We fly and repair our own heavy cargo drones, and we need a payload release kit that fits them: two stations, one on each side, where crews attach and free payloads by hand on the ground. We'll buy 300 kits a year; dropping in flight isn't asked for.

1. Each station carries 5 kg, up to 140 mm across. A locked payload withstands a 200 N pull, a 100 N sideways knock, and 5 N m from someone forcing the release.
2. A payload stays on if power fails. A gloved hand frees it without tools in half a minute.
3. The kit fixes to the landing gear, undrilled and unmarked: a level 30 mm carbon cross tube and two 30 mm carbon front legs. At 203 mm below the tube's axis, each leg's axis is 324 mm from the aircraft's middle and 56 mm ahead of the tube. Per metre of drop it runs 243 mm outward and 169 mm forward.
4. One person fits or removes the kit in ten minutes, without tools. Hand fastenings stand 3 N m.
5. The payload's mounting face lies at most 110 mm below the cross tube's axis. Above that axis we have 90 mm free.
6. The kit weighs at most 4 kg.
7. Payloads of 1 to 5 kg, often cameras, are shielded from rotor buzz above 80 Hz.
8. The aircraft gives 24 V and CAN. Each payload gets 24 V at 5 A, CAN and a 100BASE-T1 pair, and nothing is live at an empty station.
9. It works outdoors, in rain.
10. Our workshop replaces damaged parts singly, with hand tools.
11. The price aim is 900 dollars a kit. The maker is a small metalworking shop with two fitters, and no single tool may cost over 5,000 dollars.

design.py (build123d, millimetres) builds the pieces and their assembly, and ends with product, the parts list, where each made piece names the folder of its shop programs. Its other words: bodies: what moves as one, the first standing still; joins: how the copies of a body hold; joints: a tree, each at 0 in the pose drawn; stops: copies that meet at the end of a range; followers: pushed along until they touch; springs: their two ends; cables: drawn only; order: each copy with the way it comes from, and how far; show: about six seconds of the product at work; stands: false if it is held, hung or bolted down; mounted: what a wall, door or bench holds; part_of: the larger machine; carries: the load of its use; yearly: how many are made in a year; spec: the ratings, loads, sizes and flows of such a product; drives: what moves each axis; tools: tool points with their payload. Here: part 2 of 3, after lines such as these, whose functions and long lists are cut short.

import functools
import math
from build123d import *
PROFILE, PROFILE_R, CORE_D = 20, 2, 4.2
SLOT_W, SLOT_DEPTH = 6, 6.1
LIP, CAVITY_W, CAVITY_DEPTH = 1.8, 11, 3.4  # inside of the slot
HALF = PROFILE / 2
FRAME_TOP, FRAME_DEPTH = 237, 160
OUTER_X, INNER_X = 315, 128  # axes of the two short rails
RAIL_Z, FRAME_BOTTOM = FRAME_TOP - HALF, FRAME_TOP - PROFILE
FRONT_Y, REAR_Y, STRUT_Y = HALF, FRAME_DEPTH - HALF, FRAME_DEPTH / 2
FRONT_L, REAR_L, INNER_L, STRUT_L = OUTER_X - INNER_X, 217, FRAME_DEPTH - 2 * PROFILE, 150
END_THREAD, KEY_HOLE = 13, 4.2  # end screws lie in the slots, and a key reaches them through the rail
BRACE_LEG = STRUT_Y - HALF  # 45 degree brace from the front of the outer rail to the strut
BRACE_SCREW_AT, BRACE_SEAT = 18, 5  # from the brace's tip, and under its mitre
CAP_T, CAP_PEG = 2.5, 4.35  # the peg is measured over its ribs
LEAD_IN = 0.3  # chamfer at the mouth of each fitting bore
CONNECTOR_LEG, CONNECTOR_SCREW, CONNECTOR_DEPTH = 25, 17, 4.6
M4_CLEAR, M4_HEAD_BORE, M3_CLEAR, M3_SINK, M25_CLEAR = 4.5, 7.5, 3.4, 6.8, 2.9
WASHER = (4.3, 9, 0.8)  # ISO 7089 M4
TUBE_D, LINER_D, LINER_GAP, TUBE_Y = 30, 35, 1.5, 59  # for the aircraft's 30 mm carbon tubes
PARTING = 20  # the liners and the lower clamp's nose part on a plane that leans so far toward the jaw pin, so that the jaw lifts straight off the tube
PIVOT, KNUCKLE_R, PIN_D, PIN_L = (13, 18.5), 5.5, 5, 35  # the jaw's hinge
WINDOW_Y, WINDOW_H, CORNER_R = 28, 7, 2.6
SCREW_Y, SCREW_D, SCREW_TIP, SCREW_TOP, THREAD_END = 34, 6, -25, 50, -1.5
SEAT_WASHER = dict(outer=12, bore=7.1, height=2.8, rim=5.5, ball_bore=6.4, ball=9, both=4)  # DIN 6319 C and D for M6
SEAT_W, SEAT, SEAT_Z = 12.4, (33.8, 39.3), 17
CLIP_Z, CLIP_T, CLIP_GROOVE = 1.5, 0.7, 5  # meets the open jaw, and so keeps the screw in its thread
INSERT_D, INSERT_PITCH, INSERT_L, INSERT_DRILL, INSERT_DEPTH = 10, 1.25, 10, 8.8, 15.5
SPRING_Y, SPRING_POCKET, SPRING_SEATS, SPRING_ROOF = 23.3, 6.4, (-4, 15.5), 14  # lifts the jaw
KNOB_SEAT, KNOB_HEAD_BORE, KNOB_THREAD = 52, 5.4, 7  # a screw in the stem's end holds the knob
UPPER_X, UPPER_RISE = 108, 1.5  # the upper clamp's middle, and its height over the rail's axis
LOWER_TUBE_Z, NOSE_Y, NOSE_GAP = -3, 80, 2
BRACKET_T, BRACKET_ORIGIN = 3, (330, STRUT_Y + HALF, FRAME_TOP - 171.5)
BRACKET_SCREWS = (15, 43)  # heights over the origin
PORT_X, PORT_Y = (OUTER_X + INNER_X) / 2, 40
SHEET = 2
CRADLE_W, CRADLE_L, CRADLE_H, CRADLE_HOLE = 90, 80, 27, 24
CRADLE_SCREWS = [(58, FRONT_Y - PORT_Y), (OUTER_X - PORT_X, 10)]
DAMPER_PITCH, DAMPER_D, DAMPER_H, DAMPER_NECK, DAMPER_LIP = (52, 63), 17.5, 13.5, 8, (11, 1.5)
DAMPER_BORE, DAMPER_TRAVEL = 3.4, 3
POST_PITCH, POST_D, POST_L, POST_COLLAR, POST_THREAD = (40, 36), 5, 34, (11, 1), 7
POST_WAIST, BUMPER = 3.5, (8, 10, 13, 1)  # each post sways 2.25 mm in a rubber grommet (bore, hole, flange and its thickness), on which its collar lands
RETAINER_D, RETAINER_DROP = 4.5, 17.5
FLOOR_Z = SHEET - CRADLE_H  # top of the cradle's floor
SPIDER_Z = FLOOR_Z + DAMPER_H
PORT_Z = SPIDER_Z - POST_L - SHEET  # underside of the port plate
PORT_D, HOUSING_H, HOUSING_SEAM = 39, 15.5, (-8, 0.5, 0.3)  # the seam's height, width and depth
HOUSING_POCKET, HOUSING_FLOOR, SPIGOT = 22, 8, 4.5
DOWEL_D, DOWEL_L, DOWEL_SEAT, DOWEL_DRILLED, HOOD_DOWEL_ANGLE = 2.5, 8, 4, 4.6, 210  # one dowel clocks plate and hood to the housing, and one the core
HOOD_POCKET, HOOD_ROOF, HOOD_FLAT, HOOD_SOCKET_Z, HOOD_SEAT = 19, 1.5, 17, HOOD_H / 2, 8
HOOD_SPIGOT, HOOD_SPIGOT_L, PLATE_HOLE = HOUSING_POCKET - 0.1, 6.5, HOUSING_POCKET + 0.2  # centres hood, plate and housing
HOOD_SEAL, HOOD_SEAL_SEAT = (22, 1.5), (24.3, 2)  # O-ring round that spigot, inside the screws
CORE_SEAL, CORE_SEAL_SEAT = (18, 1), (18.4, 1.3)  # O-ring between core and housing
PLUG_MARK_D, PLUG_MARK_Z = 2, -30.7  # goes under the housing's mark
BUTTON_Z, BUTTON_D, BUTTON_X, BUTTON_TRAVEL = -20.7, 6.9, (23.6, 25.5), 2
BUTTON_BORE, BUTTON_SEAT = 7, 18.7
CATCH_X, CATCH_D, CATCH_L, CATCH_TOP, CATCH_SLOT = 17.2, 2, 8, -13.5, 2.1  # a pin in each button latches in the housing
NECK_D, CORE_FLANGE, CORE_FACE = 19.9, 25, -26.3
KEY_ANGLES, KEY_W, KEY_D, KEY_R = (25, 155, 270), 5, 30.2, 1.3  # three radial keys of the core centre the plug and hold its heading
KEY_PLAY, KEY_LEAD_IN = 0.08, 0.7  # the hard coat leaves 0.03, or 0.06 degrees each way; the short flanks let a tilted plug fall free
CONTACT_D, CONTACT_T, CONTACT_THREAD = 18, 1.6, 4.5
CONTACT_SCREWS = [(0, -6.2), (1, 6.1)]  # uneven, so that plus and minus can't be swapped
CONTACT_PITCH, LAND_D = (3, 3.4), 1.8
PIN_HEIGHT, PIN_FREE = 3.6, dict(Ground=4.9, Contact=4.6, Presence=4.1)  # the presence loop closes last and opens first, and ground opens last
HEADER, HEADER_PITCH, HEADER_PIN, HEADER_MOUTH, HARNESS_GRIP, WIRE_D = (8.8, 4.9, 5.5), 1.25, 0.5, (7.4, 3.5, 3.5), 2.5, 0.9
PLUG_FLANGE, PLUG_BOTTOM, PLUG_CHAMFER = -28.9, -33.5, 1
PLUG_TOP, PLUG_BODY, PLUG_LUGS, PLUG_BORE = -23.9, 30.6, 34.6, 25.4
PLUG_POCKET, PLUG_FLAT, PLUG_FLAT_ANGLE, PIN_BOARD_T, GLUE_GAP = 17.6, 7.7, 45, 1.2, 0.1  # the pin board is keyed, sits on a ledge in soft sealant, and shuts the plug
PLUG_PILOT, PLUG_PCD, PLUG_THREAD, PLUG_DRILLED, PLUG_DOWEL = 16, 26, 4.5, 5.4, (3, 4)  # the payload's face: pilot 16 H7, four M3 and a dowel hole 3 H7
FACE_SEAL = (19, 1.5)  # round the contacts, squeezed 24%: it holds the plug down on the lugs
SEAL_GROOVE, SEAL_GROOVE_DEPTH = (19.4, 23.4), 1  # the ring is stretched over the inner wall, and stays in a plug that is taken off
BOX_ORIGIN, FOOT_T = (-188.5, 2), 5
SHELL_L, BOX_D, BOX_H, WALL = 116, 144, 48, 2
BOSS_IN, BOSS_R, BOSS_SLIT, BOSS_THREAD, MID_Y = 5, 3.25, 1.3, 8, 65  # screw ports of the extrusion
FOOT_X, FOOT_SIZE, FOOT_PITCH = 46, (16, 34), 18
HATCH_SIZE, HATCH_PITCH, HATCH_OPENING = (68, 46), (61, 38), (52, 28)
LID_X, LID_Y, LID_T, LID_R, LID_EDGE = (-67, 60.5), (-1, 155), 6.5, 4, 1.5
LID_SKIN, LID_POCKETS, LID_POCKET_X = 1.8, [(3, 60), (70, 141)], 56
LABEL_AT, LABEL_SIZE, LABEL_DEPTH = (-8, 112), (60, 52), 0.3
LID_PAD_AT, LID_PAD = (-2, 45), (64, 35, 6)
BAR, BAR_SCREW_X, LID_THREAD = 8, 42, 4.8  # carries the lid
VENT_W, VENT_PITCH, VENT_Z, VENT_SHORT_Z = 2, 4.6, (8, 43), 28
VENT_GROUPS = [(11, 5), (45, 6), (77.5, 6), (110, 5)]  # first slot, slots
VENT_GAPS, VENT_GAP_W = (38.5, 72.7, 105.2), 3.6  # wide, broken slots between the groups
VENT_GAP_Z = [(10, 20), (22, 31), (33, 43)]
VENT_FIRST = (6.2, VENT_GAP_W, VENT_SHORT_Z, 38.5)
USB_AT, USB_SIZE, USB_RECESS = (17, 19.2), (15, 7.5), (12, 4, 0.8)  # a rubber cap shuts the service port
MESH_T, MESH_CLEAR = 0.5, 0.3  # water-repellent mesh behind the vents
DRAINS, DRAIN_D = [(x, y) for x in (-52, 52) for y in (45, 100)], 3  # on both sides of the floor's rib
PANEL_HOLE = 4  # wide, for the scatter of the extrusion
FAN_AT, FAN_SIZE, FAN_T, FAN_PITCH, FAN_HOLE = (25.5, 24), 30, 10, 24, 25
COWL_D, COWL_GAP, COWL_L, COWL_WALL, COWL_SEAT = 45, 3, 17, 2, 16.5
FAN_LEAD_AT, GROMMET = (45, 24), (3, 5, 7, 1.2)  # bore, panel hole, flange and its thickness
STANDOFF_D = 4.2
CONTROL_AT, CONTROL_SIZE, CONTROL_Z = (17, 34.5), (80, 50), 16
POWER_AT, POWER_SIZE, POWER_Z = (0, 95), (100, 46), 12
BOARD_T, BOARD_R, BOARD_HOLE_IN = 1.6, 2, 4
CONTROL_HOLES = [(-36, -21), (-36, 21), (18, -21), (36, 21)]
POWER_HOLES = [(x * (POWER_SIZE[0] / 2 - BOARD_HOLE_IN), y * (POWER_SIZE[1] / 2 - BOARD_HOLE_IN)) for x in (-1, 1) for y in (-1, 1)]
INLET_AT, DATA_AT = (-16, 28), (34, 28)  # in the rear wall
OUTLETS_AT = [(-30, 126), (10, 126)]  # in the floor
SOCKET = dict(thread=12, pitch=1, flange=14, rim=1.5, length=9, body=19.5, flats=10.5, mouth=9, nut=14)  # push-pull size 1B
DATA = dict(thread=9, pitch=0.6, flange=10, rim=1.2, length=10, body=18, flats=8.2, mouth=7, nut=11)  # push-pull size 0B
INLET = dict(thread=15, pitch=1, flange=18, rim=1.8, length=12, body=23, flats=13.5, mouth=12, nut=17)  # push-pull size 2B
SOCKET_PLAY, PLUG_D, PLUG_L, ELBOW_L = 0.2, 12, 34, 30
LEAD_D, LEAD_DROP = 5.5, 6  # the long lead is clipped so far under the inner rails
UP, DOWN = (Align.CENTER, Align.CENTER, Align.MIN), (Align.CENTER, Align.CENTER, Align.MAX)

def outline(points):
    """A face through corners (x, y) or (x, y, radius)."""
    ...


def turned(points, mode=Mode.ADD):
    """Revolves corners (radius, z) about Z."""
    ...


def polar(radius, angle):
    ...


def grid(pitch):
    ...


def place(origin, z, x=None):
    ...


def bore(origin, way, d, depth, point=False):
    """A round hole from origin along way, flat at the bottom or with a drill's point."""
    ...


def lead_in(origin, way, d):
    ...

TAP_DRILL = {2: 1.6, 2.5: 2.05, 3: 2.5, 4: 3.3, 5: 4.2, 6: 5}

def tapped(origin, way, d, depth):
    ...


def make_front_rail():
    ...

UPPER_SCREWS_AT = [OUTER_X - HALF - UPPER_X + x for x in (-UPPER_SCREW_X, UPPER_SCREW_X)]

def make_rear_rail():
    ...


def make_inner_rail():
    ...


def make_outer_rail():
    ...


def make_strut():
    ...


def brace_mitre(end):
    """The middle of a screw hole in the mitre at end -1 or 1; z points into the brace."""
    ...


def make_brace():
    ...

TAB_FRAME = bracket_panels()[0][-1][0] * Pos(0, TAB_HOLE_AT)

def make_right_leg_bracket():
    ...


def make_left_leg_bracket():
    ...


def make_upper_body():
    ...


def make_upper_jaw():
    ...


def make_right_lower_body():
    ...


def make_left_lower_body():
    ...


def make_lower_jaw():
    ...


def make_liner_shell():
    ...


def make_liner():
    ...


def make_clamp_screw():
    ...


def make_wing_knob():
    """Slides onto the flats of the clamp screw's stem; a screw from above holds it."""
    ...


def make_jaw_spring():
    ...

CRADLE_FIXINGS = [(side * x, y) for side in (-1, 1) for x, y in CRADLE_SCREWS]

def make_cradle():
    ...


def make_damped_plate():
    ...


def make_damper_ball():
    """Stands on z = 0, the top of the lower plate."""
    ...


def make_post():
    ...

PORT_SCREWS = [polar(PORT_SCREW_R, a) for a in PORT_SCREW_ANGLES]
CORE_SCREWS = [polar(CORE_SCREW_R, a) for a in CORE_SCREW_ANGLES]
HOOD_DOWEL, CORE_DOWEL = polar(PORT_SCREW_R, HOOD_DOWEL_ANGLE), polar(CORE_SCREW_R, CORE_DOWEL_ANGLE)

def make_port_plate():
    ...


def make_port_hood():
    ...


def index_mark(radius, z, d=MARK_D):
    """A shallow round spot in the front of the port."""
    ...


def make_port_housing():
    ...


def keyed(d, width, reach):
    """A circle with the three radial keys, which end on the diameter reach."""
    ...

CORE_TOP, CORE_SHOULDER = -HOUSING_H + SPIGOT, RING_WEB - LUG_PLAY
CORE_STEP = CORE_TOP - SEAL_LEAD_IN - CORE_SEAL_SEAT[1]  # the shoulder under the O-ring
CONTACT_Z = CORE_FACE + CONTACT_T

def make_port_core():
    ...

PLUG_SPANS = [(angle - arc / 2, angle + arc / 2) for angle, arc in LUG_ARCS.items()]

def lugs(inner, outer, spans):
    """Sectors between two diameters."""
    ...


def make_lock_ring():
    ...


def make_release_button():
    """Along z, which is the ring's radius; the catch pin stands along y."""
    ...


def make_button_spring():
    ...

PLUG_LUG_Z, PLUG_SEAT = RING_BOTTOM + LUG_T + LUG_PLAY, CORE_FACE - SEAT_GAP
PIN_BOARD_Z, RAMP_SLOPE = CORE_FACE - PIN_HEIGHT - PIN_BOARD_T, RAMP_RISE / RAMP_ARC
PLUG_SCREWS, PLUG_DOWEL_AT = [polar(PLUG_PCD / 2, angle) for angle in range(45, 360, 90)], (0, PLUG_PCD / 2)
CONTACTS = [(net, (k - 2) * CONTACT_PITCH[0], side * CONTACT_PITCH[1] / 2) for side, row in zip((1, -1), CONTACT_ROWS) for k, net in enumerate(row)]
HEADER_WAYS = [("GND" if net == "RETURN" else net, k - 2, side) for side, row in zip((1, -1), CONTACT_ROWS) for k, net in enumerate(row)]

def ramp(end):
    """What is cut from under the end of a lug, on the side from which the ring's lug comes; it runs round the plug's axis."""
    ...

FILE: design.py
def pin_board_outline(gap):
    """The plug's pocket, less the gap; its flat clocks the pins."""
    with BuildSketch() as sketch:
        Circle(PLUG_POCKET / 2 - gap)
        split(bisect_by=Plane((*polar(PLUG_FLAT - gap, PLUG_FLAT_ANGLE), 0), z_dir=(*polar(-1, PLUG_FLAT_ANGLE), 0)))
    return sketch.sketch


def make_payload_plug():
    r, c = PORT_D / 2, PLUG_CHAMFER
    with BuildPart() as plug:
        extrude(Pos(0, 0, PLUG_LUG_Z) * lugs(PLUG_BODY - 0.4, PLUG_LUGS, PLUG_SPANS), PLUG_TOP - PLUG_LUG_Z)
        for _, end in PLUG_SPANS:
            add(ramp(end), mode=Mode.SUBTRACT)
        turned([(0, PLUG_BOTTOM), (r - c, PLUG_BOTTOM), (r, PLUG_BOTTOM + c), (r, PLUG_FLANGE), (PLUG_BODY / 2, PLUG_FLANGE), (PLUG_BODY / 2, PLUG_TOP), (0, PLUG_TOP)])
        extrude(Pos(0, 0, PLUG_SEAT) * keyed(PLUG_BORE, KEY_W, PORT_D), PLUG_TOP - PLUG_SEAT, mode=Mode.SUBTRACT)
        chamfer([e for e in plug.edges().group_by(Axis.Z)[-1] if math.hypot((e @ 0.5).X, (e @ 0.5).Y) < KEY_D / 2], KEY_LEAD_IN)
        add(bush(*SEAL_GROOVE, PLUG_SEAT - SEAL_GROOVE_DEPTH, PLUG_SEAT), mode=Mode.SUBTRACT)
        extrude(Pos(0, 0, PIN_BOARD_Z) * pin_board_outline(0), PLUG_SEAT - PIN_BOARD_Z, dir=(0, 0, 1), mode=Mode.SUBTRACT)
        bore((0, 0, PLUG_BOTTOM), (0, 0, 1), PLUG_PILOT, PIN_BOARD_Z + LEAD_IN - PLUG_BOTTOM)
        lead_in((0, 0, PLUG_BOTTOM), (0, 0, 1), PLUG_PILOT)
        for x, y in PLUG_SCREWS:
            bore((x, y, PLUG_BOTTOM), (0, 0, 1), 3, PLUG_THREAD)
            bore((x, y, PLUG_BOTTOM), (0, 0, 1), TAP_DRILL[3], PLUG_DRILLED)
        bore((*PLUG_DOWEL_AT, PLUG_BOTTOM), (0, 0, 1), *PLUG_DOWEL, point=True)
        index_mark(r, PLUG_MARK_Z, PLUG_MARK_D)
    return plug.part


def make_pin_board():
    with BuildPart() as board:
        extrude(pin_board_outline(GLUE_GAP), PIN_BOARD_T, dir=(0, 0, 1))
    return board.part


def make_contact_board():
    with BuildPart() as board:
        Cylinder(CONTACT_D / 2, CONTACT_T, align=UP)
        with Locations(*CONTACT_SCREWS):
            Hole(1.1)
    return board.part


# ---------------------------------------------------------------- hub box

BOSSES = [(BOSS_IN, BOSS_IN, 45), (BOSS_IN, BOX_H - BOSS_IN, -45), (BOX_D - BOSS_IN, BOSS_IN, 135), (BOX_D - BOSS_IN, BOX_H - BOSS_IN, 225), (MID_Y, BOSS_IN, 90)]  # y, z, way of the slit
PANEL_SCREWS = [(y, z) for y, z, _ in BOSSES] + [(MID_Y, BOX_H - BAR / 2)]
HATCH_SCREWS = [(x, z + BOX_H / 2) for x, z in grid(HATCH_PITCH)]
FOOT_SCREWS = [(x, y - BOX_ORIGIN[1]) for x in (-FOOT_X, FOOT_X) for y in (FRONT_Y + FOOT_PITCH, REAR_Y - FOOT_PITCH)]
CONTROL_KEY_AT = (FOOT_SCREWS[2][0] - CONTROL_AT[0], FOOT_SCREWS[2][1] - CONTROL_AT[1])  # a key reaches the box's screw through the board
CONTROL_POSTS = [(CONTROL_AT[0] + x, CONTROL_AT[1] + y) for x, y in CONTROL_HOLES]
POWER_POSTS = [(POWER_AT[0] + x, POWER_AT[1] + y) for x, y in POWER_HOLES]
FAN_SCREWS = [(FAN_AT[0] + y, FAN_AT[1] + z) for y, z in grid((FAN_PITCH, FAN_PITCH))]


def shell_section():
    """The extrusion: a channel with five open screw ports."""
    with BuildSketch() as section:
        add(outline([(0, BOX_H), (0, 0, 1), (BOX_D, 0, 1), (BOX_D, BOX_H), (BOX_D - WALL, BOX_H), (BOX_D - WALL, WALL), (WALL, WALL), (WALL, BOX_H)]))
        for y, z, way in BOSSES:
            with Locations((y, z)):
                Circle(BOSS_R)
                if z == BOSS_IN and y != MID_Y:
                    Rectangle(BOSS_R, BOSS_R, rotation=way + 135, align=(Align.MIN, Align.MIN))
                Circle(TAP_DRILL[3] / 2, mode=Mode.SUBTRACT)
                Rectangle(BOSS_R + 0.2, BOSS_SLIT, rotation=way, align=(Align.MIN, Align.CENTER), mode=Mode.SUBTRACT)
    return section.sketch


def socket_section(size, play=0):
    """A panel socket's thread, with the two flats that keep it from turning."""
    with BuildSketch() as section:
        Circle((size["thread"] + play) / 2)
        Rectangle(size["flats"] + play, size["flange"], mode=Mode.INTERSECT)
    return section.sketch


def make_box_shell():
    with BuildPart() as shell:
        extrude(Plane.YZ * shell_section(), SHELL_L / 2, both=True)
        for side in (-1, 1):
            for y, z, _ in BOSSES:
                bore((side * SHELL_L / 2, y, z), (-side, 0, 0), 3, BOSS_THREAD)
        with BuildSketch(Plane.XZ):
            with Locations((0, BOX_H / 2)):
                RectangleRounded(*HATCH_OPENING, 4)
        extrude(amount=-WALL, mode=Mode.SUBTRACT)
        for x, z in HATCH_SCREWS:
            bore((x, 0, z), (0, 1, 0), 2.5, BOSS_IN + BOSS_R + 1)
        for (x, z), socket in ((INLET_AT, INLET), (DATA_AT, DATA)):
            extrude(place((x, BOX_D, z), (0, -1, 0), (1, 0, 0)) * socket_section(socket, SOCKET_PLAY), WALL, mode=Mode.SUBTRACT)
        for at in OUTLETS_AT:
            extrude(Pos(*at) * socket_section(SOCKET, SOCKET_PLAY), WALL, mode=Mode.SUBTRACT)
        for at, d in [*((p, M4_CLEAR) for p in FOOT_SCREWS), *((p, STANDOFF_D) for p in CONTROL_POSTS + POWER_POSTS), *((p, DRAIN_D) for p in DRAINS)]:
            bore((*at, 0), (0, 0, 1), d, WALL)
    return shell.part


def make_box_foot():
    """Screwed to the rail at the origin; the box is screwed into it further along y."""
    with BuildPart() as foot:
        with BuildSketch():
            with Locations((0, FOOT_PITCH / 2)):
                RectangleRounded(*FOOT_SIZE, 3)
        extrude(amount=FOOT_T)
        with Locations((0, 0, FOOT_T)):
            CounterSinkHole(M4_CLEAR / 2, 4.5, counter_sink_angle=90)
        with Locations((0, FOOT_PITCH)):
            Hole(2)
    return foot.part


def make_hatch():
    with BuildPart() as hatch:
        with BuildSketch():
            RectangleRounded(*HATCH_SIZE, 1)
        extrude(amount=SHEET)
        with Locations(*grid(HATCH_PITCH)):
            Hole(M25_CLEAR / 2)
    return hatch.part


def side_panel():
    """Blank of both side panels: x is the box's y, and y its z."""
    with BuildSketch() as blank:
        RectangleRounded(BOX_D, BOX_H, 1, align=(Align.MIN, Align.MIN))
        with Locations(*PANEL_SCREWS):
            Circle(PANEL_HOLE / 2, mode=Mode.SUBTRACT)
    return blank.sketch


def vent_slots():
    """Each slot's place, width, and lower and upper end; those at the screws and over the service port are shorter."""
    fine = [(first + k * VENT_PITCH, VENT_W, VENT_SHORT_Z if first < VENT_GAPS[0] else VENT_Z[0], VENT_Z[1]) for first, count in VENT_GROUPS for k in range(count)]
    fine = [(y, w, low + 2, high - 4) if abs(y - MID_Y) < 5 else (y, w, low, high) for y, w, low, high in fine]
    return [VENT_FIRST] + fine + [(y, VENT_GAP_W, *z) for y in VENT_GAPS for z in VENT_GAP_Z]


def make_vent_panel():
    with BuildPart() as vent:
        with BuildSketch():
            add(side_panel())
            for y, width, low, high in vent_slots():
                with Locations((y, (low + high) / 2)):
                    SlotOverall(high - low, width, rotation=90, mode=Mode.SUBTRACT)
            with Locations(USB_AT):
                RectangleRounded(*USB_SIZE, 2, mode=Mode.SUBTRACT)
        extrude(amount=SHEET)
    return vent.part


def make_vent_mesh():
    """Lies on the inside of the vent panel, clear of the shell's screw ports, the lid's bar and the service port."""
    with BuildPart() as mesh:
        with BuildSketch():
            with Locations((BOX_D / 2, (BOX_H + WALL) / 2)):
                Rectangle(BOX_D - 2 * (WALL + MESH_CLEAR), BOX_H - WALL - 2 * MESH_CLEAR)
            with Locations(*PANEL_SCREWS[:-1]):
                RectangleRounded(2 * (BOSS_R + MESH_CLEAR), 2 * (BOSS_R + MESH_CLEAR), 0.5, mode=Mode.SUBTRACT)
            with Locations(PANEL_SCREWS[-1]):
                RectangleRounded(BAR + 2 * MESH_CLEAR, BAR + 2 * MESH_CLEAR, 0.5, mode=Mode.SUBTRACT)
            with Locations(USB_AT):
                RectangleRounded(USB_SIZE[0] + 2, USB_SIZE[1] + 2, 3, mode=Mode.SUBTRACT)
        extrude(amount=MESH_T)
    return mesh.part


def make_fan_panel():
    with BuildPart() as fan_panel:
        extrude(side_panel(), SHEET)
        for at, d in [(FAN_AT, FAN_HOLE), (FAN_LEAD_AT, GROMMET[1]), *((p, STANDOFF_D) for p in FAN_SCREWS)]:
            with Locations(at):
                Hole(d / 2)
    return fan_panel.part


def make_fan_cowl():
    """z is measured outward from the fan panel."""
    top = COWL_GAP + COWL_L
    with BuildPart() as cowl:
        with Locations((0, 0, COWL_GAP)):
            Cylinder(COWL_D / 2, COWL_L, align=UP)
        chamfer(cowl.edges().sort_by(Axis.Z)[-1], 0.8)
        bore((0, 0, COWL_GAP), (0, 0, 1), COWL_D - 2 * COWL_WALL, COWL_L - COWL_WALL)
        with Locations(*((x, y, FAN_T) for x, y in grid((FAN_PITCH, FAN_PITCH)))):
            Cylinder(4.5, top - COWL_WALL - FAN_T, align=UP)
        for x, y in grid((FAN_PITCH, FAN_PITCH)):
            bore((x, y, COWL_SEAT), (0, 0, 1), M3_SINK, COWL_L)
            with Locations((x, y, COWL_SEAT)):
                CounterSinkHole(M3_CLEAR / 2, M3_SINK / 2, counter_sink_angle=90)
        with BuildSketch(Plane.XY.offset(top)):  # grille
            for y, length in ((-10, 14), (-5, 28), (0, 34), (5, 28), (10, 14)):
                with Locations((0, y)):
                    SlotOverall(length, 3)
        extrude(amount=-COWL_WALL, mode=Mode.SUBTRACT)
    return cowl.part


def make_lid():
    with BuildPart() as lid:
        with BuildSketch():
            with Locations((sum(LID_X) / 2, sum(LID_Y) / 2)):
                RectangleRounded(LID_X[1] - LID_X[0], LID_Y[1] - LID_Y[0], LID_R)
        extrude(amount=LID_T)
        fillet(lid.edges().group_by(Axis.Z)[-1], LID_EDGE)
        with BuildSketch():
            for y0, y1 in LID_POCKETS:
                with Locations((0, (y0 + y1) / 2)):
                    RectangleRounded(2 * LID_POCKET_X, y1 - y0, 8)
        extrude(amount=LID_T - LID_SKIN, mode=Mode.SUBTRACT)
        with BuildSketch(Plane.XY.offset(LID_T)):
            with Locations(LABEL_AT):
                RectangleRounded(*LABEL_SIZE, 4)
        extrude(amount=-LABEL_DEPTH, mode=Mode.SUBTRACT)
        for x in (-BAR_SCREW_X, BAR_SCREW_X):
            bore((x, MID_Y, 0), (0, 0, 1), 3, LID_THREAD)
            bore((x, MID_Y, 0), (0, 0, 1), TAP_DRILL[3], LID_THREAD + 0.8)
    return lid.part


def make_lid_bar():
    with BuildPart() as bar:
        Box(SHELL_L, BAR, BAR)
        for side in (-1, 1):
            tapped((side * SHELL_L / 2, 0, 0), (-side, 0, 0), 3, BOSS_THREAD)
            bore((side * BAR_SCREW_X, 0, BAR / 2), (0, 0, -1), M3_CLEAR, BAR)
    return bar.part


def make_lid_pad():
    with BuildPart() as pad:
        with BuildSketch():
            RectangleRounded(*LID_PAD[:2], 2)
        extrude(amount=LID_PAD[2])
    return pad.part


def bare_board(size, holes):
    with BuildPart() as board:
        with BuildSketch():
            RectangleRounded(*size, BOARD_R)
        extrude(amount=BOARD_T)
        with Locations(*holes):
            Hole(1.6)
    return board.part


def make_power_board():
    return bare_board(POWER_SIZE, POWER_HOLES)


def make_control_board():
    with BuildPart() as board:
        add(bare_board(CONTROL_SIZE, CONTROL_HOLES))
        with Locations(CONTROL_KEY_AT):
            Hole(KEY_HOLE / 2)
    return board.part


# ---------------------------------------------------------------- bought parts

def screw(d, length, head, key):
    """A screw whose head has the corners (radius, z), with a hexagon socket for that key."""
    top = head[-1][1]
    with BuildPart() as part:
        turned([(0, -length), (0.38 * d, -length), (d / 2, 0.12 * d - length), *head, (0, top)])
        with BuildSketch(Plane.XY.offset(top)):
            RegularPolygon(key / 2, 6, major_radius=False)
        extrude(amount=-0.35 * d, mode=Mode.SUBTRACT)
    return part.part


def cap_screw(d, length):  # ISO 4762
    head, key = {2: (3.8, 1.5), 2.5: (4.5, 2), 3: (5.5, 2.5), 4: (7, 3)}[d]
    return screw(d, length, [(d / 2, 0), (head / 2, 0), (head / 2, 0.9 * d), (0.45 * head, d)], key)


def button_screw(d, length):  # ISO 7380
    head, height, key = {2.5: (4.7, 1.4, 1.5), 3: (5.7, 1.65, 2), 4: (7.6, 2.2, 2.5), 5: (9.5, 2.75, 3)}[d]
    return screw(d, length, [(d / 2, 0), (head / 2, 0), (head / 2, 0.15 * height), (0.45 * head, 0.4 * height), (0.6 * key, height)], key)


def countersunk_screw(d, length):  # ISO 10642
    return screw(d, length, [(d / 2, -0.62 * d), (1.12 * d, 0)], 0.625 * d)


def set_screw(d, length):  # ISO 4026
    return screw(d, length, [(d / 2, 0)], d / 2)


def slotted_screw():
    with BuildPart() as part:
        turned([(0, -12), (2.3, -12), (3, -11.3), (3, 0), (6, 0), (6, 1.2), (5.6, 1.5), (0, 1.5)])
        with Locations((0, 0, 1.5)):
            Box(1.2, 13, 0.8, align=DOWN, mode=Mode.SUBTRACT)
    return part.part


def dowel(d, length):  # ISO 2338
    c = d / 10
    with BuildPart() as part:
        turned([(0, 0), (d / 2 - c, 0), (d / 2, c), (d / 2, length - c), (d / 2 - c, length), (0, length)])
    return part.part


def bush(inner, outer, z0, z1):
    with BuildPart() as part:
        turned([(inner / 2, z0), (outer / 2, z0), (outer / 2, z1), (inner / 2, z1)])
    return part.part


def clinch_nut():
    with BuildPart() as part:
        turned([(1.5, -0.9), (2.1, -0.9), (2.1, 0), (3.15, 0), (3.15, 1.5), (1.5, 1.5)])
    return part.part


def grommet(size):
    (inner, hole, flange), t = (d / 2 for d in size[:3]), size[3]
    with BuildPart() as part:
        turned([(inner, -t), (flange, -t, 0.5), (flange, 0), (hole, 0), (hole, SHEET), (flange, SHEET), (flange, SHEET + t, 0.5), (inner, SHEET + t)])
    return part.part


def service_cap():
    """Buttons into the vent panel, which lies from z = 0 up."""
    with BuildPart() as part:
        for z, height, lip in ((-0.5, 0.5, 0.5), (0, SHEET, 0), (SHEET, 0.5, 0.5)):
            with BuildSketch(Plane.XY.offset(z)):
                RectangleRounded(USB_SIZE[0] + 2 * lip, USB_SIZE[1] + 2 * lip, 2 + lip)
            extrude(amount=height)
        with BuildSketch(part.faces().sort_by(Axis.Z)[-1]):
            RectangleRounded(*USB_RECESS[:2], 1)
        extrude(amount=-USB_RECESS[2], mode=Mode.SUBTRACT)
    return part.part


def seat_cone(radius):
    """Height of the conical seat's 120 degree hollow."""
    return SEAT_WASHER["height"] - (SEAT_WASHER["rim"] - radius) * math.tan(math.radians(30))


def conical_seat():  # DIN 6319 D
    inner, outer, h = SEAT_WASHER["bore"] / 2, SEAT_WASHER["outer"] / 2, SEAT_WASHER["height"]
    with BuildPart() as part:
        turned([(inner, 0), (outer, 0), (outer, h), (SEAT_WASHER["rim"], h), (inner, seat_cone(inner))])
    return part.part


def spherical_washer():  # DIN 6319 C, as it lies in its seat
    with BuildPart() as part:
        with Locations((0, 0, seat_cone(0) + SEAT_WASHER["ball"] / math.cos(math.radians(30)))):
            Sphere(SEAT_WASHER["ball"])
        add(bush(SEAT_WASHER["ball_bore"], SEAT_WASHER["outer"], 0, SEAT_WASHER["both"]), mode=Mode.INTERSECT)
    return part.part


def spring_pin():
    """As it is pressed by its land."""
    with BuildPart() as part:
        turned([(0, 0), (LAND_D / 2, 0), (LAND_D / 2, 0.4), (0.75, 0.4), (0.75, PIN_HEIGHT - 0.5), (0.5, PIN_HEIGHT - 0.5), (0.5, PIN_HEIGHT, 0.3), (0, PIN_HEIGHT)])
    return part.part


def contact_ways(z, d, depth):
    for _, k, side in HEADER_WAYS:
        bore((k * HEADER_PITCH, side * HEADER_PITCH / 2, z), (0, 0, 1), d, depth)


def contact_header():
    """The housing; its pins are listed with the wires."""
    with BuildPart() as part:
        Box(*HEADER, align=UP)
        with Locations((0, 0, HEADER[2])):
            Box(*HEADER_MOUTH, align=DOWN, mode=Mode.SUBTRACT)
        contact_ways(0, HEADER_PIN, HEADER[2])
    return part.part


def harness_plug():
    width, thickness, depth = HEADER_MOUTH
    with BuildPart() as part:
        Box(width, thickness + 0.04, depth, align=DOWN)
        Box(*HEADER[:2], HARNESS_GRIP, align=UP)
        contact_ways(-depth, WIRE_D + 0.1, depth + HARNESS_GRIP)
    return part.part


def e_clip():  # DIN 6799, size 5
    with BuildPart() as part:
        with BuildSketch():
            Circle(5.5)
            Circle(CLIP_GROOVE / 2, mode=Mode.SUBTRACT)
            Rectangle(6, 4.1, align=(Align.MIN, Align.CENTER), mode=Mode.SUBTRACT)
        extrude(amount=CLIP_T)
    return part.part


def o_ring(size):
    with BuildPart() as part:
        Torus(sum(size) / 2, size[1] / 2)
    return part.part


def slot_section(depth):
    """Section of what slides in a slot, from the rail's face down."""
    half = [(2.9, -0.2), (2.9, -LIP), (4.9, -LIP), (4.9, -CAVITY_DEPTH), (3.6, -depth)]
    return outline(half + [(-x, z) for x, z in half[::-1]])


def slot_nut():
    with BuildPart() as part:
        extrude(Plane.XZ * slot_section(CONNECTOR_DEPTH), 5, both=True)
        Hole(2)
    return part.part


def lead_clip():
    """Its foot lies in a slot along y, and the lead runs across it."""
    with BuildPart() as part:
        extrude(Plane.XZ * slot_section(CAVITY_DEPTH + 0.5), 5, both=True)
        with BuildSketch(Plane.YZ):
            add(outline([(-5, 0), (5, 0), (5, LEAD_DROP + 5, 4), (-5, LEAD_DROP + 5, 4)]))
            with Locations((0, LEAD_DROP)):
                Circle(LEAD_D / 2, mode=Mode.SUBTRACT)
        extrude(amount=5, both=True)
        Box(SLOT_W - 0.2, 10, 1, align=DOWN)
    return part.part


def corner_connector():
    """One leg along y in the rail that runs through, one along z in the rail that butts against it."""
    with BuildPart() as part:
        extrude(Plane.XZ.offset(CONNECTOR_DEPTH) * slot_section(CONNECTOR_DEPTH), CONNECTOR_LEG + CONNECTOR_DEPTH, dir=(0, 1, 0))
        extrude(Plane.XY * slot_section(CONNECTOR_DEPTH), CONNECTOR_LEG, dir=(0, 0, 1))
        with Locations((0, -0.2, 0)):
            Box(5.8, CONNECTOR_DEPTH - 0.2, 1, align=(Align.CENTER, Align.MAX, Align.MAX))
        bore((0, CONNECTOR_SCREW, 0), (0, 0, -1), 4, SLOT_DEPTH)
        bore((0, 0, CONNECTOR_SCREW), (0, -1, 0), 4, SLOT_DEPTH)
    return part.part


def end_cap():
    with BuildPart() as part:
        with BuildSketch():
            RectangleRounded(PROFILE, PROFILE, PROFILE_R)
        extrude(amount=CAP_T)
        chamfer(part.edges().group_by(Axis.Z)[-1], 0.5)
        Cylinder(CAP_PEG / 2, 3, align=DOWN)
        with GridLocations(PROFILE - 2 * LIP - 2, 1, 2, 1):
            Box(2, SLOT_W - 0.2, 3, align=DOWN)
    return part.part


def damper_retainer():
    """Its shank fills the ball's lower neck, which then can't pull out of the cradle; the barb keeps the pin in the ball."""
    under, barb = -SHEET - DAMPER_LIP[1], DAMPER_H + SHEET + DAMPER_LIP[1] + DAMPER_TRAVEL
    r, tip = RETAINER_D / 2, -SHEET - RETAINER_DROP
    with BuildPart() as part:
        turned([(0, tip), (r - 0.4, tip), (r, tip + 0.4), (r, under - 0.8), (4.5, under - 0.8), (4.5, under), (DAMPER_BORE / 2, under), (DAMPER_BORE / 2, 1.5),
                (1.2, 2.5), (1.2, barb), (2.2, barb), (1, barb + 2.5), (0, barb + 2.5)])
    return part.part


def panel_socket(size):
    """Its flange lies on z = 0 and its body goes down."""
    r = size["thread"] / 2
    with BuildPart() as part:
        turned([(0, -size["body"]), (r - 1.5, -size["body"]), (r - 1.5, -size["length"]), (0, -size["length"])])
        extrude(socket_section(size), -size["length"])
        Cylinder(size["flange"] / 2, size["rim"], align=UP)
        bore((0, 0, size["rim"]), (0, 0, -1), size["mouth"], size["length"])
    return part.part


def socket_nut(size):
    with BuildPart() as part:
        with BuildSketch():
            RegularPolygon(size["nut"] / 2, 6, major_radius=False)
            Circle(size["thread"] / 2, mode=Mode.SUBTRACT)
        extrude(amount=-2)
    return part.part


def plug_nose():
    """Corners of what a plug has in its socket."""
    r, tip = SOCKET["mouth"] / 2, SOCKET["rim"] - SOCKET["length"] + 0.2
    return [(0, tip), (r - 0.4, tip), (r, tip + 0.4), (r, SOCKET["rim"]), (PLUG_D / 2, SOCKET["rim"])]


def lead_plug():
    with BuildPart() as part:
        turned([*plug_nose(), (PLUG_D / 2, PLUG_L - 8), (LEAD_D / 2 + 1, PLUG_L), (0, PLUG_L)])
    return part.part


ELBOW_H = FOOT_T + PROFILE + LEAD_DROP


def elbow_plug():
    """The lead leaves it along -x."""
    with BuildPart() as part:
        turned([*plug_nose(), (PLUG_D / 2, ELBOW_H + PLUG_D / 2, 1), (0, ELBOW_H + PLUG_D / 2)])
        with Locations(place((0, 0, ELBOW_H), (-1, 0, 0))):
            Cylinder(PLUG_D / 2 - 1, ELBOW_L - 8, align=UP)
            with Locations((0, 0, ELBOW_L - 8)):
                Cone(PLUG_D / 2 - 1, LEAD_D / 2 + 1, 8, align=UP)
    return part.part


def fan():
    with BuildPart() as part:
        with BuildSketch():
            RectangleRounded(FAN_SIZE, FAN_SIZE, 3)
            Circle(14, mode=Mode.SUBTRACT)
            Circle(8)
            for angle in (45, -45):
                Rectangle(29, 2, rotation=angle)
            with Locations(*grid((FAN_PITCH, FAN_PITCH))):
                Circle(1.6, mode=Mode.SUBTRACT)
        extrude(amount=FAN_T)
    return part.part


# ---------------------------------------------------------------- places

X, Y, Z = Vector(1, 0, 0), Vector(0, 1, 0), Vector(0, 0, 1)


def mirrored(spot):
    """The place on unit A of a piece that is symmetric about its own YZ plane."""
    p, flip = Plane(spot), lambda v: Vector(-v.X, v.Y, v.Z)
    return place(flip(p.origin), flip(p.z_dir), -flip(p.x_dir))


def both(*spots):
    """Places on unit A, then those given, on unit B."""
    return [mirrored(s) for s in spots] + list(spots)


def within(frames, *spots):
    return [frame * s for frame in frames for s in spots]


FLIP = Rot(0, 180, 0)
BUTT_X = OUTER_X - HALF  # where the long rails meet the outer rail
FRONT_RAIL, REAR_RAIL = (place((BUTT_X, y, RAIL_Z), -X, Z) for y in (FRONT_Y, REAR_Y))
INNER_RAIL, OUTER_RAIL = place((INNER_X, PROFILE, RAIL_Z), Y, X), place((OUTER_X, 0, RAIL_Z), Y, X)
STRUT = place((OUTER_X, STRUT_Y, FRAME_BOTTOM), -Z, X)
BRACE = Pos(OUTER_X, BRACE_LEG / 2, FRAME_BOTTOM - BRACE_LEG / 2) * Rot(45, 0, 0) * Pos(0, HALF, 0)
BRACKET = place(BRACKET_ORIGIN, Y, X)

END_SCREWS = [at * FLIP * Pos(0, 0, LIP) for at in (INNER_RAIL, INNER_RAIL * Pos(0, 0, INNER_L) * FLIP, FRONT_RAIL, REAR_RAIL, STRUT)]
END_CAPS = [FRONT_RAIL * Pos(0, 0, FRONT_L), REAR_RAIL * Pos(0, 0, REAR_L), OUTER_RAIL * FLIP, OUTER_RAIL * Pos(0, 0, FRAME_DEPTH), STRUT * Pos(0, 0, STRUT_L)]
CONNECTORS = [place((INNER_X + HALF, PROFILE, RAIL_Z), Y, Z), place((INNER_X + HALF, REAR_Y - HALF, RAIL_Z), -Y, -Z),
              place((BUTT_X, PROFILE, RAIL_Z), -X, Z), place((BUTT_X, REAR_Y - HALF, RAIL_Z), -X, -Z)]
CONNECTOR_SCREWS = within(CONNECTORS, Pos(0, CONNECTOR_SCREW, 5 - SLOT_DEPTH), place((0, 5 - SLOT_DEPTH, CONNECTOR_SCREW), Y, X))
BRACE_SEATS = [BRACE * brace_mitre(end) for end in (1, -1)]
BRACKET_SEATS = [place((OUTER_X, STRUT_Y + HALF, BRACKET_ORIGIN[2] + z), Y, X) for z in BRACKET_SCREWS]

UPPER = both(Pos(UPPER_X, FRAME_DEPTH, RAIL_Z + UPPER_RISE))
LOWER = both(BRACKET * TAB_FRAME * place((0, 0, 0), X, Y))
CLAMPS = UPPER + LOWER
LINERS = [frame * Pos(0, TUBE_Y, z) * Rot(-PARTING, 0, 0) * turn for frames, z in ((UPPER, 0), (LOWER, LOWER_TUBE_Z)) for frame in frames for turn in (FLIP, Location())]

UNDER = [Pos(side * PORT_X, PORT_Y, FRAME_BOTTOM) for side in (-1, 1)]
PORTS = within(UNDER, Pos(0, 0, PORT_Z))
CRADLE_SEATS = within(UNDER, *(place((x, y, 0), -Z, X if abs(x) == CRADLE_SCREWS[-1][0] else Y) for x, y in CRADLE_FIXINGS))
DAMPERS = [Pos(x, y, FLOOR_Z) for x, y in grid(DAMPER_PITCH)]
BUTTONS = within(PORTS, *(place((0, 0, BUTTON_Z), side * X, side * Y) for side in (-1, 1)))
PIN_KINDS = {"GND": "Ground", "PRESENT": "Presence", "RETURN": "Presence"}
SPRING_PINS = {kind: [Pos(x, y, CORE_FACE - PIN_HEIGHT) for net, x, y in CONTACTS if PIN_KINDS.get(net, "Contact") == kind] for kind in PIN_FREE}
PORT_SOCKETS = within(PORTS, place((0, HOOD_FLAT, SHEET + HOOD_SOCKET_Z), Y, X))

BOX = Pos(*BOX_ORIGIN, FRAME_TOP + FOOT_T)
FEET = [Pos(BOX_ORIGIN[0] + x, y, FRAME_TOP) * Rot(0, 0, turn) for x in (-FOOT_X, FOOT_X) for y, turn in ((FRONT_Y, 0), (REAR_Y, 180))]
VENT_PANEL, FAN_PANEL = (BOX * place((x, 0, 0), X, Y) for x in (SHELL_L / 2, -SHELL_L / 2 - SHEET))
FAN = FAN_PANEL * Pos(*FAN_AT) * FLIP
HATCH = BOX * place((0, 0, BOX_H / 2), -Y, X)
INLET_SOCKET, DATA_SOCKET = (BOX * place((x, BOX_D, z), Y, X) for x, z in (INLET_AT, DATA_AT))
OUTLET_A, OUTLET_B = (BOX * Pos(*at) * FLIP for at in OUTLETS_AT)
LEAD_CLIPS = both(place((INNER_X, BOX_ORIGIN[1] + OUTLETS_AT[1][1], FRAME_BOTTOM), -Z, X))
CONTROL_BOARD, POWER_BOARD = BOX * Pos(*CONTROL_AT, CONTROL_Z), BOX * Pos(*POWER_AT, POWER_Z)


def at_each(spots, part):
    return [spot * part for spot in spots]


if __name__ == "__main__":
    assembly = Compound(children=[
        *at_each(both(FRONT_RAIL), make_front_rail()),  # Front rail
        *at_each(both(REAR_RAIL), make_rear_rail()),  # Rear rail
        *at_each(both(INNER_RAIL), make_inner_rail()),  # Inner rail
        *at_each(both(OUTER_RAIL), make_outer_rail()),  # Outer rail
        *at_each(both(STRUT), make_strut()),  # Strut
        *at_each(both(BRACE), make_brace()),  # Brace
        *at_each(both(*END_CAPS), end_cap()),  # End cap
        *at_each(both(*END_SCREWS), button_screw(5, 12)),  # End screw
        *at_each(both(*CONNECTORS), corner_connector()),  # Corner connector
        *at_each(both(*CONNECTOR_SCREWS), set_screw(4, 5)),  # Connector screw
        *at_each(both(*BRACE_SEATS), slot_nut()),  # Brace nut
        *at_each(both(*within(BRACE_SEATS, Pos(0, 0, BRACE_SEAT))), cap_screw(4, 10)),  # Brace screw
        mirrored(BRACKET) * make_left_leg_bracket(),  # Left leg bracket-1
        BRACKET * make_right_leg_bracket(),  # Right leg bracket-1
        *at_each(both(*BRACKET_SEATS), slot_nut()),  # Bracket nut
        *at_each(both(*within(BRACKET_SEATS, Pos(0, 0, BRACKET_T))), button_screw(4, 8)),  # Bracket screw

        *at_each(UPPER, make_upper_body()),  # Upper clamp body
        *at_each(UPPER, make_upper_jaw()),  # Upper jaw
        LOWER[0] * make_left_lower_body(),  # Left lower body-1
        LOWER[1] * make_right_lower_body(),  # Right lower body-1
        *at_each(LOWER, make_lower_jaw()),  # Lower jaw
        *at_each(LINERS, make_liner_shell()),  # Liner shell
        *at_each(LINERS, make_liner()),  # Rubber liner
        *at_each(within(CLAMPS, place((-PIN_L / 2, *PIVOT), X)), dowel(PIN_D, PIN_L)),  # Jaw pin
        *at_each(within(CLAMPS, Pos(0, SPRING_Y, SPRING_SEATS[0])), make_jaw_spring()),  # Jaw spring
        *at_each(within(CLAMPS, Pos(0, SCREW_Y, -WINDOW_H)), bush(SCREW_D, INSERT_D, -INSERT_L, 0)),  # Thread insert
        *at_each(within(CLAMPS, Pos(0, SCREW_Y)), make_clamp_screw()),  # Clamp screw
        *at_each(within(CLAMPS, Pos(0, SCREW_Y)), make_wing_knob()),  # Wing knob
        *at_each(within(CLAMPS, Pos(0, SCREW_Y, KNOB_SEAT)), button_screw(2.5, 8)),  # Knob screw
        *at_each(within(CLAMPS, Pos(0, SCREW_Y, SEAT_Z)), spherical_washer()),  # Spherical washer
        *at_each(within(CLAMPS, Pos(0, SCREW_Y, SEAT_Z)), conical_seat()),  # Conical seat
        *at_each(within(CLAMPS, Pos(0, SCREW_Y, CLIP_Z + 0.05)), e_clip()),  # Screw clip
        *at_each(both(*(REAR_RAIL * place((0, SLOT_DEPTH - HALF, z), -Y) for z in UPPER_SCREWS_AT)), cap_screw(4, 25)),  # Upper clamp bolt
        *at_each(within(LOWER, place((0, 0, 0), -Y, X)), slotted_screw()),  # Lower clamp bolt

        *at_each(within(UNDER, Pos(0, 0, -CRADLE_H)), make_cradle()),  # Cradle
        *at_each(CRADLE_SEATS, slot_nut()),  # Cradle nut
        *at_each(within(CRADLE_SEATS, Pos(0, 0, SHEET)), bush(*WASHER[:2], 0, WASHER[2])),  # Cradle washer
        *at_each(within(CRADLE_SEATS, Pos(0, 0, SHEET + WASHER[2])), cap_screw(4, 8)),  # Cradle screw
        *at_each(within(UNDER, *DAMPERS), make_damper_ball()),  # Damper ball
        *at_each(within(UNDER, *(Pos(x, y, -CRADLE_H) for x, y in grid(POST_PITCH))), grommet(BUMPER)),  # Post bumper
        *at_each(within(UNDER, DAMPERS[0], DAMPERS[3]), damper_retainer()),  # Damper retainer
        *at_each(within(UNDER, Pos(0, 0, SPIDER_Z)), make_damped_plate()),  # Damped plate
        *at_each(within(PORTS, *(Pos(x, y, SHEET) for x, y in grid(POST_PITCH))), make_post()),  # Post
        *at_each(within(UNDER, *(Pos(x, y, SPIDER_Z + SHEET) for x, y in grid(POST_PITCH))), button_screw(2.5, 8)),  # Upper post screw
        *at_each(within(PORTS, *(Pos(x, y) * FLIP for x, y in grid(POST_PITCH))), button_screw(2.5, 8)),  # Lower post screw

        *at_each(PORTS, make_port_plate()),  # Port plate
        *at_each(within(PORTS, Pos(0, 0, SHEET)), make_port_hood()),  # Port hood
        *at_each(within(PORTS, *(Pos(x, y, SHEET + HOOD_SEAT) for x, y in PORT_SCREWS)), cap_screw(3, 16)),  # Port screw
        *at_each(PORTS, make_port_housing()),  # Port housing
        *at_each(PORTS, make_port_core()),  # Port core
        *at_each(within(PORTS, *(Pos(x, y, -HOUSING_FLOOR) for x, y in CORE_SCREWS)), cap_screw(2.5, 8)),  # Core screw
        *at_each(within(PORTS, Pos(0, 0, CORE_FACE)), make_contact_board()),  # Contact board
        *at_each(within(PORTS, *(Pos(x, y, CORE_FACE) * FLIP for x, y in CONTACT_SCREWS)), cap_screw(2, 5)),  # Contact screw
        *at_each(within(PORTS, Pos(0, 0, CONTACT_Z)), contact_header()),  # Contact header
        *at_each(within(PORTS, Pos(0, 0, CONTACT_Z + HEADER[2])), harness_plug()),  # Harness plug
        *at_each(within(PORTS, Pos(*CORE_DOWEL, CORE_TOP - DOWEL_SEAT), Pos(*HOOD_DOWEL, -DOWEL_SEAT)), dowel(DOWEL_D, DOWEL_L)),  # Port dowel
        *at_each(within(PORTS, Pos(0, 0, -HOOD_SEAL_SEAT[1] / 2)), o_ring((HOOD_SPIGOT - 0.3, HOOD_SEAL[1]))),  # Hood seal
        *at_each(within(PORTS, Pos(0, 0, CORE_STEP + CORE_SEAL_SEAT[1] / 2)), o_ring((CORE_SEAL_SEAT[0] - 0.2, CORE_SEAL[1]))),  # Core seal
        *at_each(PORTS, make_lock_ring()),  # Lock ring
        *at_each(BUTTONS, make_release_button()),  # Release button
        *at_each(within(BUTTONS, Pos(0, 0, BUTTON_SEAT)), make_button_spring()),  # Button spring
        *at_each(within(PORTS, *(Pos(side * CATCH_X, 0, CATCH_TOP - CATCH_L) for side in (-1, 1))), dowel(CATCH_D, CATCH_L)),  # Catch pin
        *at_each(PORTS, make_payload_plug()),  # Payload plug
        *at_each(within(PORTS, Pos(0, 0, (CORE_FACE + PLUG_SEAT - SEAL_GROOVE_DEPTH) / 2)), o_ring((SEAL_GROOVE[0], FACE_SEAL[1]))),  # Face seal
        *at_each(within(PORTS, Pos(0, 0, PIN_BOARD_Z)), make_pin_board()),  # Pin board
        *at_each(within(PORTS, *SPRING_PINS["Ground"]), spring_pin()),  # Ground pin
        *at_each(within(PORTS, *SPRING_PINS["Contact"]), spring_pin()),  # Contact pin
        *at_each(within(PORTS, *SPRING_PINS["Presence"]), spring_pin()),  # Presence pin
        *at_each(PORT_SOCKETS, panel_socket(SOCKET)),  # Port socket

        *at_each(FEET, make_box_foot()),  # Box foot
        *at_each(within(FEET, Rot(0, 0, 90)), slot_nut()),  # Foot nut
        *at_each(within(FEET, Pos(0, 0, FOOT_T)), countersunk_screw(4, 10)),  # Foot screw
        BOX * make_box_shell(),  # Box shell-1
        *at_each([BOX * Pos(x, y, WALL) for x, y in FOOT_SCREWS], bush(*WASHER[:2], 0, WASHER[2])),  # Box washer
        *at_each([BOX * Pos(x, y, WALL + WASHER[2]) for x, y in FOOT_SCREWS], button_screw(4, 8)),  # Box screw
        *at_each([BOX * Pos(p) for p in CONTROL_POSTS], bush(3, STANDOFF_D, 0, CONTROL_Z)),  # Long standoff
        *at_each([BOX * Pos(p) for p in POWER_POSTS], bush(3, STANDOFF_D, 0, POWER_Z)),  # Short standoff
        CONTROL_BOARD * make_control_board(),  # Control board-1
        POWER_BOARD * make_power_board(),  # Power board-1
        *at_each([board * Pos(x, y, BOARD_T) for board, holes in ((CONTROL_BOARD, CONTROL_HOLES), (POWER_BOARD, POWER_HOLES)) for x, y in holes], button_screw(3, 6)),  # Board screw
        INLET_SOCKET * panel_socket(INLET),  # Inlet socket-1
        INLET_SOCKET * Pos(0, 0, -WALL) * socket_nut(INLET),  # Inlet nut-1
        *at_each([OUTLET_A, OUTLET_B], panel_socket(SOCKET)),  # Outlet socket
        *at_each(within([OUTLET_A, OUTLET_B], Pos(0, 0, -WALL)), socket_nut(SOCKET)),  # Outlet nut
        DATA_SOCKET * panel_socket(DATA),  # Data socket-1
        DATA_SOCKET * Pos(0, 0, -WALL) * socket_nut(DATA),  # Data nut-1
        *at_each([OUTLET_A, *PORT_SOCKETS], lead_plug()),  # Lead plug
        OUTLET_B * elbow_plug(),  # Elbow plug-1
        *at_each(LEAD_CLIPS, lead_clip()),  # Lead clip
        HATCH * make_hatch(),  # Hatch-1
        *at_each([HATCH * Pos(x, y, SHEET) for x, y in grid(HATCH_PITCH)], button_screw(2.5, 6)),  # Hatch screw
        VENT_PANEL * make_vent_panel(),  # Vent panel-1
        VENT_PANEL * Pos(0, 0, -MESH_T) * make_vent_mesh(),  # Vent mesh-1
        VENT_PANEL * Pos(*USB_AT) * service_cap(),  # Service cap-1
        FAN_PANEL * make_fan_panel(),  # Fan panel-1
        *at_each([VENT_PANEL * Pos(y, z, SHEET) for y, z in PANEL_SCREWS] + [FAN_PANEL * Pos(y, z) * FLIP for y, z in PANEL_SCREWS], button_screw(3, 8)),  # Panel screw
        *at_each([FAN_PANEL * Pos(y, z, SHEET) for y, z in FAN_SCREWS], clinch_nut()),  # Fan nut
        FAN_PANEL * Pos(*FAN_LEAD_AT) * grommet(GROMMET),  # Grommet-1
        FAN * fan(),  # Fan-1
        FAN * make_fan_cowl(),  # Fan cowl-1
        *at_each([FAN * Pos(x, y, COWL_SEAT) for x, y in grid((FAN_PITCH, FAN_PITCH))], countersunk_screw(3, 20)),  # Fan screw
        BOX * Pos(0, 0, BOX_H) * make_lid(),  # Lid-1
        BOX * Pos(0, MID_Y, BOX_H - BAR / 2) * make_lid_bar(),  # Lid bar-1
        *at_each([BOX * Pos(x, MID_Y, BOX_H - BAR) * FLIP for x in (-BAR_SCREW_X, BAR_SCREW_X)], cap_screw(3, 12)),  # Lid screw
        BOX * Pos(*LID_PAD_AT, BOX_H + LID_T) * make_lid_pad(),  # Lid pad-1
    ])


# ---------------------------------------------------------------- product

def made(name, material, finish, **more):
    return name, dict(folder=name.lower().replace(" ", "_"), material=material, finish=finish, **more)


def bought(name, what, finish="blackened steel", material="stainless steel 304", **more):
    """Fasteners are blackened stainless, for the weather; each screw has a locking patch, against the aircraft's vibration."""
    return name, dict(bought=what, finish=finish, material=material, **more)


def thread(male, d, pitch, start, end):
    return {"male": male, "d": d, "pitch": pitch, "from": start, "to": end}


def copies(name, *numbers):
    return [f"{name}-{n}" for n in numbers]


def share(name, unit, each):
    """The copies of a piece that belong to unit 1, 2, ..., which have so many each."""
    return copies(name, *range((unit - 1) * each + 1, unit * each + 1))


def point(frame, x=0, y=0, z=0):
    return [round(v, 3) for v in (frame * Pos(x, y, z)).position]


def way(frame, x=0, y=0, z=0):
    return [round(v, 5) for v in (frame * Pos(x, y, z)).position - frame.position]


def put(what, direction, travel, **more):
    return {"put": [what] if isinstance(what, str) else what, "from": list(direction), "travel": travel, **more}


def socket_thread(size):
    return [thread(True, size["thread"], size["pitch"], [0, 0, 0], [0, 0, -size["length"]])]


def nut_thread(size):
    return [thread(False, size["thread"], size["pitch"], [0, 0, 0], [0, 0, -2])]


ANODISED, BLACK = "#3a4040 anodised aluminium", "#1e2020 plastic"
EXTRUDED, MACHINED, BENT = "aluminium 6063-T6", "aluminium 6061-T6", "aluminium 5052-H32"
SLOT_NUT = dict(what="slot nut M4 for slot 6", finish="zinc steel", material="steel", grams=2.3, threads=[thread(False, 4, 0.7, [0, 0, -0.2], [0, 0, -CONNECTOR_DEPTH])])
SOCKET_1B = dict(what="watertight push-pull panel socket 1B with its sealing ring, 7 poles, 7 A", finish="black chrome", material="aluminium", grams=5, threads=socket_thread(SOCKET))

pieces = dict([
    *(made(n, EXTRUDED, ANODISED) for n in ("Front rail", "Rear rail", "Inner rail", "Outer rail", "Strut", "Brace", "Box shell")),
    *(made(n, BENT, ANODISED) for n in ("Left leg bracket", "Right leg bracket", "Cradle", "Damped plate", "Port plate", "Hatch", "Vent panel", "Fan panel", "Liner shell")),
    *(made(n, MACHINED, ANODISED) for n in ("Upper clamp body", "Upper jaw", "Left lower body", "Right lower body", "Lower jaw", "Post", "Port housing", "Port core", "Lock ring", "Release button", "Box foot", "Lid", "Lid bar")),
    *(made(n, MACHINED, "#1e2222 anodised aluminium") for n in ("Port hood", "Payload plug")),
    made("Clamp screw", "stainless steel 303", "blackened steel", threads=[thread(True, SCREW_D, 1, [0, 0, SCREW_TIP], [0, 0, THREAD_END]), thread(False, 2.5, 0.45, [0, 0, SCREW_TOP], [0, 0, SCREW_TOP - KNOB_THREAD])]),
    made("Wing knob", "PA6-GF30", "#2e3232 plastic"),
    made("Rubber liner", "rubber EPDM", "black rubber"),
    made("Damper ball", "silicone", "#303434 rubber"),
    made("Vent mesh", "fabric", "black fabric"),
    made("Lid pad", "rubber EPDM", "#303434 rubber"),
    made("Fan cowl", "ASA", "#3a4040 plastic"),
    *(made(n, "stainless steel 304", "stainless steel") for n in ("Jaw spring", "Button spring")),
    *(made(n, "FR4", "green plastic") for n in ("Power board", "Control board", "Contact board", "Pin board")),
    bought("End cap", "end cap for 20 x 20 slotted profile", "#3a4040 plastic", material="PA6", grams=1.3),
    bought("End screw", "ISO7380 M5x12"),
    bought("Corner connector", "in-slot corner connector for slot 6, 2 x M4", "dark grey zinc", material="zinc", grams=11,
           threads=[thread(False, 4, 0.7, [0, CONNECTOR_SCREW, -0.2], [0, CONNECTOR_SCREW, -CONNECTOR_DEPTH]), thread(False, 4, 0.7, [0, -0.2, CONNECTOR_SCREW], [0, -CONNECTOR_DEPTH, CONNECTOR_SCREW])]),
    bought("Connector screw", "ISO4026 M4x5"),
    *(bought(n, **SLOT_NUT) for n in ("Brace nut", "Bracket nut", "Cradle nut", "Foot nut")),
    bought("Brace screw", "ISO4762 M4x10"),
    bought("Bracket screw", "ISO7380 M4x8"),
    bought("Jaw pin", f"ISO2338 {PIN_D}x{PIN_L}"),
    bought("Thread insert", "keyed thread insert, self-locking M6 in M10 x 1.25, 10 long", "stainless steel", material="stainless steel 303", grams=3.5,
           threads=[thread(True, INSERT_D, INSERT_PITCH, [0, 0, 0], [0, 0, -INSERT_L]), thread(False, SCREW_D, 1, [0, 0, 0], [0, 0, -INSERT_L])]),
    bought("Spherical washer", "spherical washer DIN 6319 C 6.4, hardened", material="stainless steel 420", grams=1.1),
    bought("Conical seat", "conical seat DIN 6319 D 7.1, hardened", material="stainless steel 420", grams=1.4),
    bought("Screw clip", "DIN6799 5"),
    bought("Knob screw", "ISO7380 M2.5x8"),
    bought("Upper clamp bolt", "ISO4762 M4x25"),
    bought("Lower clamp bolt", "slotted low-head screw M6 x 12", "#3a4040 paint", grams=3.6, threads=[thread(True, 6, 1, [0, 0, 0], [0, 0, -12])]),
    *(bought(n, "ISO7089 M4") for n in ("Cradle washer", "Box washer")),
    bought("Cradle screw", "ISO4762 M4x8"),
    bought("Post bumper", "grommet 8 mm for a 10 mm hole in 2 mm sheet", "black rubber", material="rubber EPDM", grams=0.25),
    bought("Damper retainer", "anti-drop pin for damper balls", BLACK, material="PA6", grams=0.5),
    *(bought(n, "ISO7380 M2.5x8") for n in ("Upper post screw", "Lower post screw")),
    bought("Port screw", "ISO4762 M3x16"),
    bought("Core screw", "ISO4762 M2.5x8"),
    bought("Contact screw", "ISO4762 M2x5"),
    bought("Catch pin", f"hardened dowel pin ISO 8734, {CATCH_D} x {CATCH_L}, C1", "stainless steel", material="stainless steel 420", grams=0.2),
    bought("Port dowel", f"ISO2338 {DOWEL_D}x{DOWEL_L}"),
    *(bought(n, "ORING {}x{}".format(*size), "black rubber", material="silicone") for n, size in (("Face seal", FACE_SEAL), ("Hood seal", HOOD_SEAL), ("Core seal", CORE_SEAL))),
    *(bought(f"{kind} pin", f"surface-mount spring contact pin, gilded, {free} high, stroke 1.6, 4 A", "gold", material="brass", grams=0.05) for kind, free in PIN_FREE.items()),
    bought("Contact header", "keyed surface-mount header, 2 x 5 ways at 1.25, 2.8 A a way", BLACK, material="PPS-GF40", grams=0.3),
    bought("Harness plug", "keyed crimp plug, 2 x 5 ways at 1.25, 2.8 A a way", BLACK, material="PPS-GF40", grams=0.3),
    *(bought(n, **SOCKET_1B) for n in ("Port socket", "Outlet socket")),
    bought("Outlet nut", "socket nut M12 x 1", "nickel", material="brass", grams=1, threads=nut_thread(SOCKET)),
    bought("Data socket", "push-pull panel socket 0B, 4 poles", "black chrome", material="brass", grams=4, threads=socket_thread(DATA)),
    bought("Data nut", "socket nut M9 x 0.6", "nickel", material="brass", grams=0.7, threads=nut_thread(DATA)),
    bought("Inlet socket", "push-pull panel socket 2B, 4 poles, 15 A", "black chrome", material="brass", grams=12, threads=socket_thread(INLET)),
    bought("Inlet nut", "socket nut M15 x 1", "nickel", material="brass", grams=1.3, threads=nut_thread(INLET)),
    bought("Lead plug", "push-pull cable plug 1B, 7 poles, 7 A", "black chrome", material="aluminium", grams=9),
    bought("Elbow plug", "push-pull elbow plug 1B, 7 poles, 7 A", "black chrome", material="aluminium", grams=13),
    bought("Lead clip", "cable clip for slot 6, 5.5 mm cable", BLACK, material="PA6", grams=1.3),
    bought("Foot screw", "ISO10642 M4x10"),
    bought("Box screw", "ISO7380 M4x8"),
    bought("Long standoff", f"STANDOFF M3x{CONTROL_Z}", "zinc steel", "steel"),
    bought("Short standoff", f"STANDOFF M3x{POWER_Z}", "zinc steel", "steel"),
    bought("Board screw", "ISO7380 M3x6"),
    bought("Hatch screw", "ISO7380 M2.5x6"),
    bought("Panel screw", "ISO7380 M3x8"),
    bought("Grommet", "grommet 3 mm for a 5 mm hole in 2 mm sheet", "black rubber", material="rubber EPDM", grams=0.1),
    bought("Service cap", "dust cap for a USB-C cut-out in 2 mm sheet", "#3a4040 rubber", material="silicone", grams=0.4),
    bought("Fan nut", "CLINCH M3", "zinc steel", "steel"),
    bought("Fan", "axial fan 30 x 30 x 10, 24 V 1.2 W", BLACK, material="PBT-GF30", grams=8),
    bought("Fan screw", "ISO10642 M3x20"),
    bought("Lid screw", "ISO4762 M3x12"),
])

bodies, joints, stops, followers, springs, joins, order = {"frame": []}, [], [], [], [], [], []
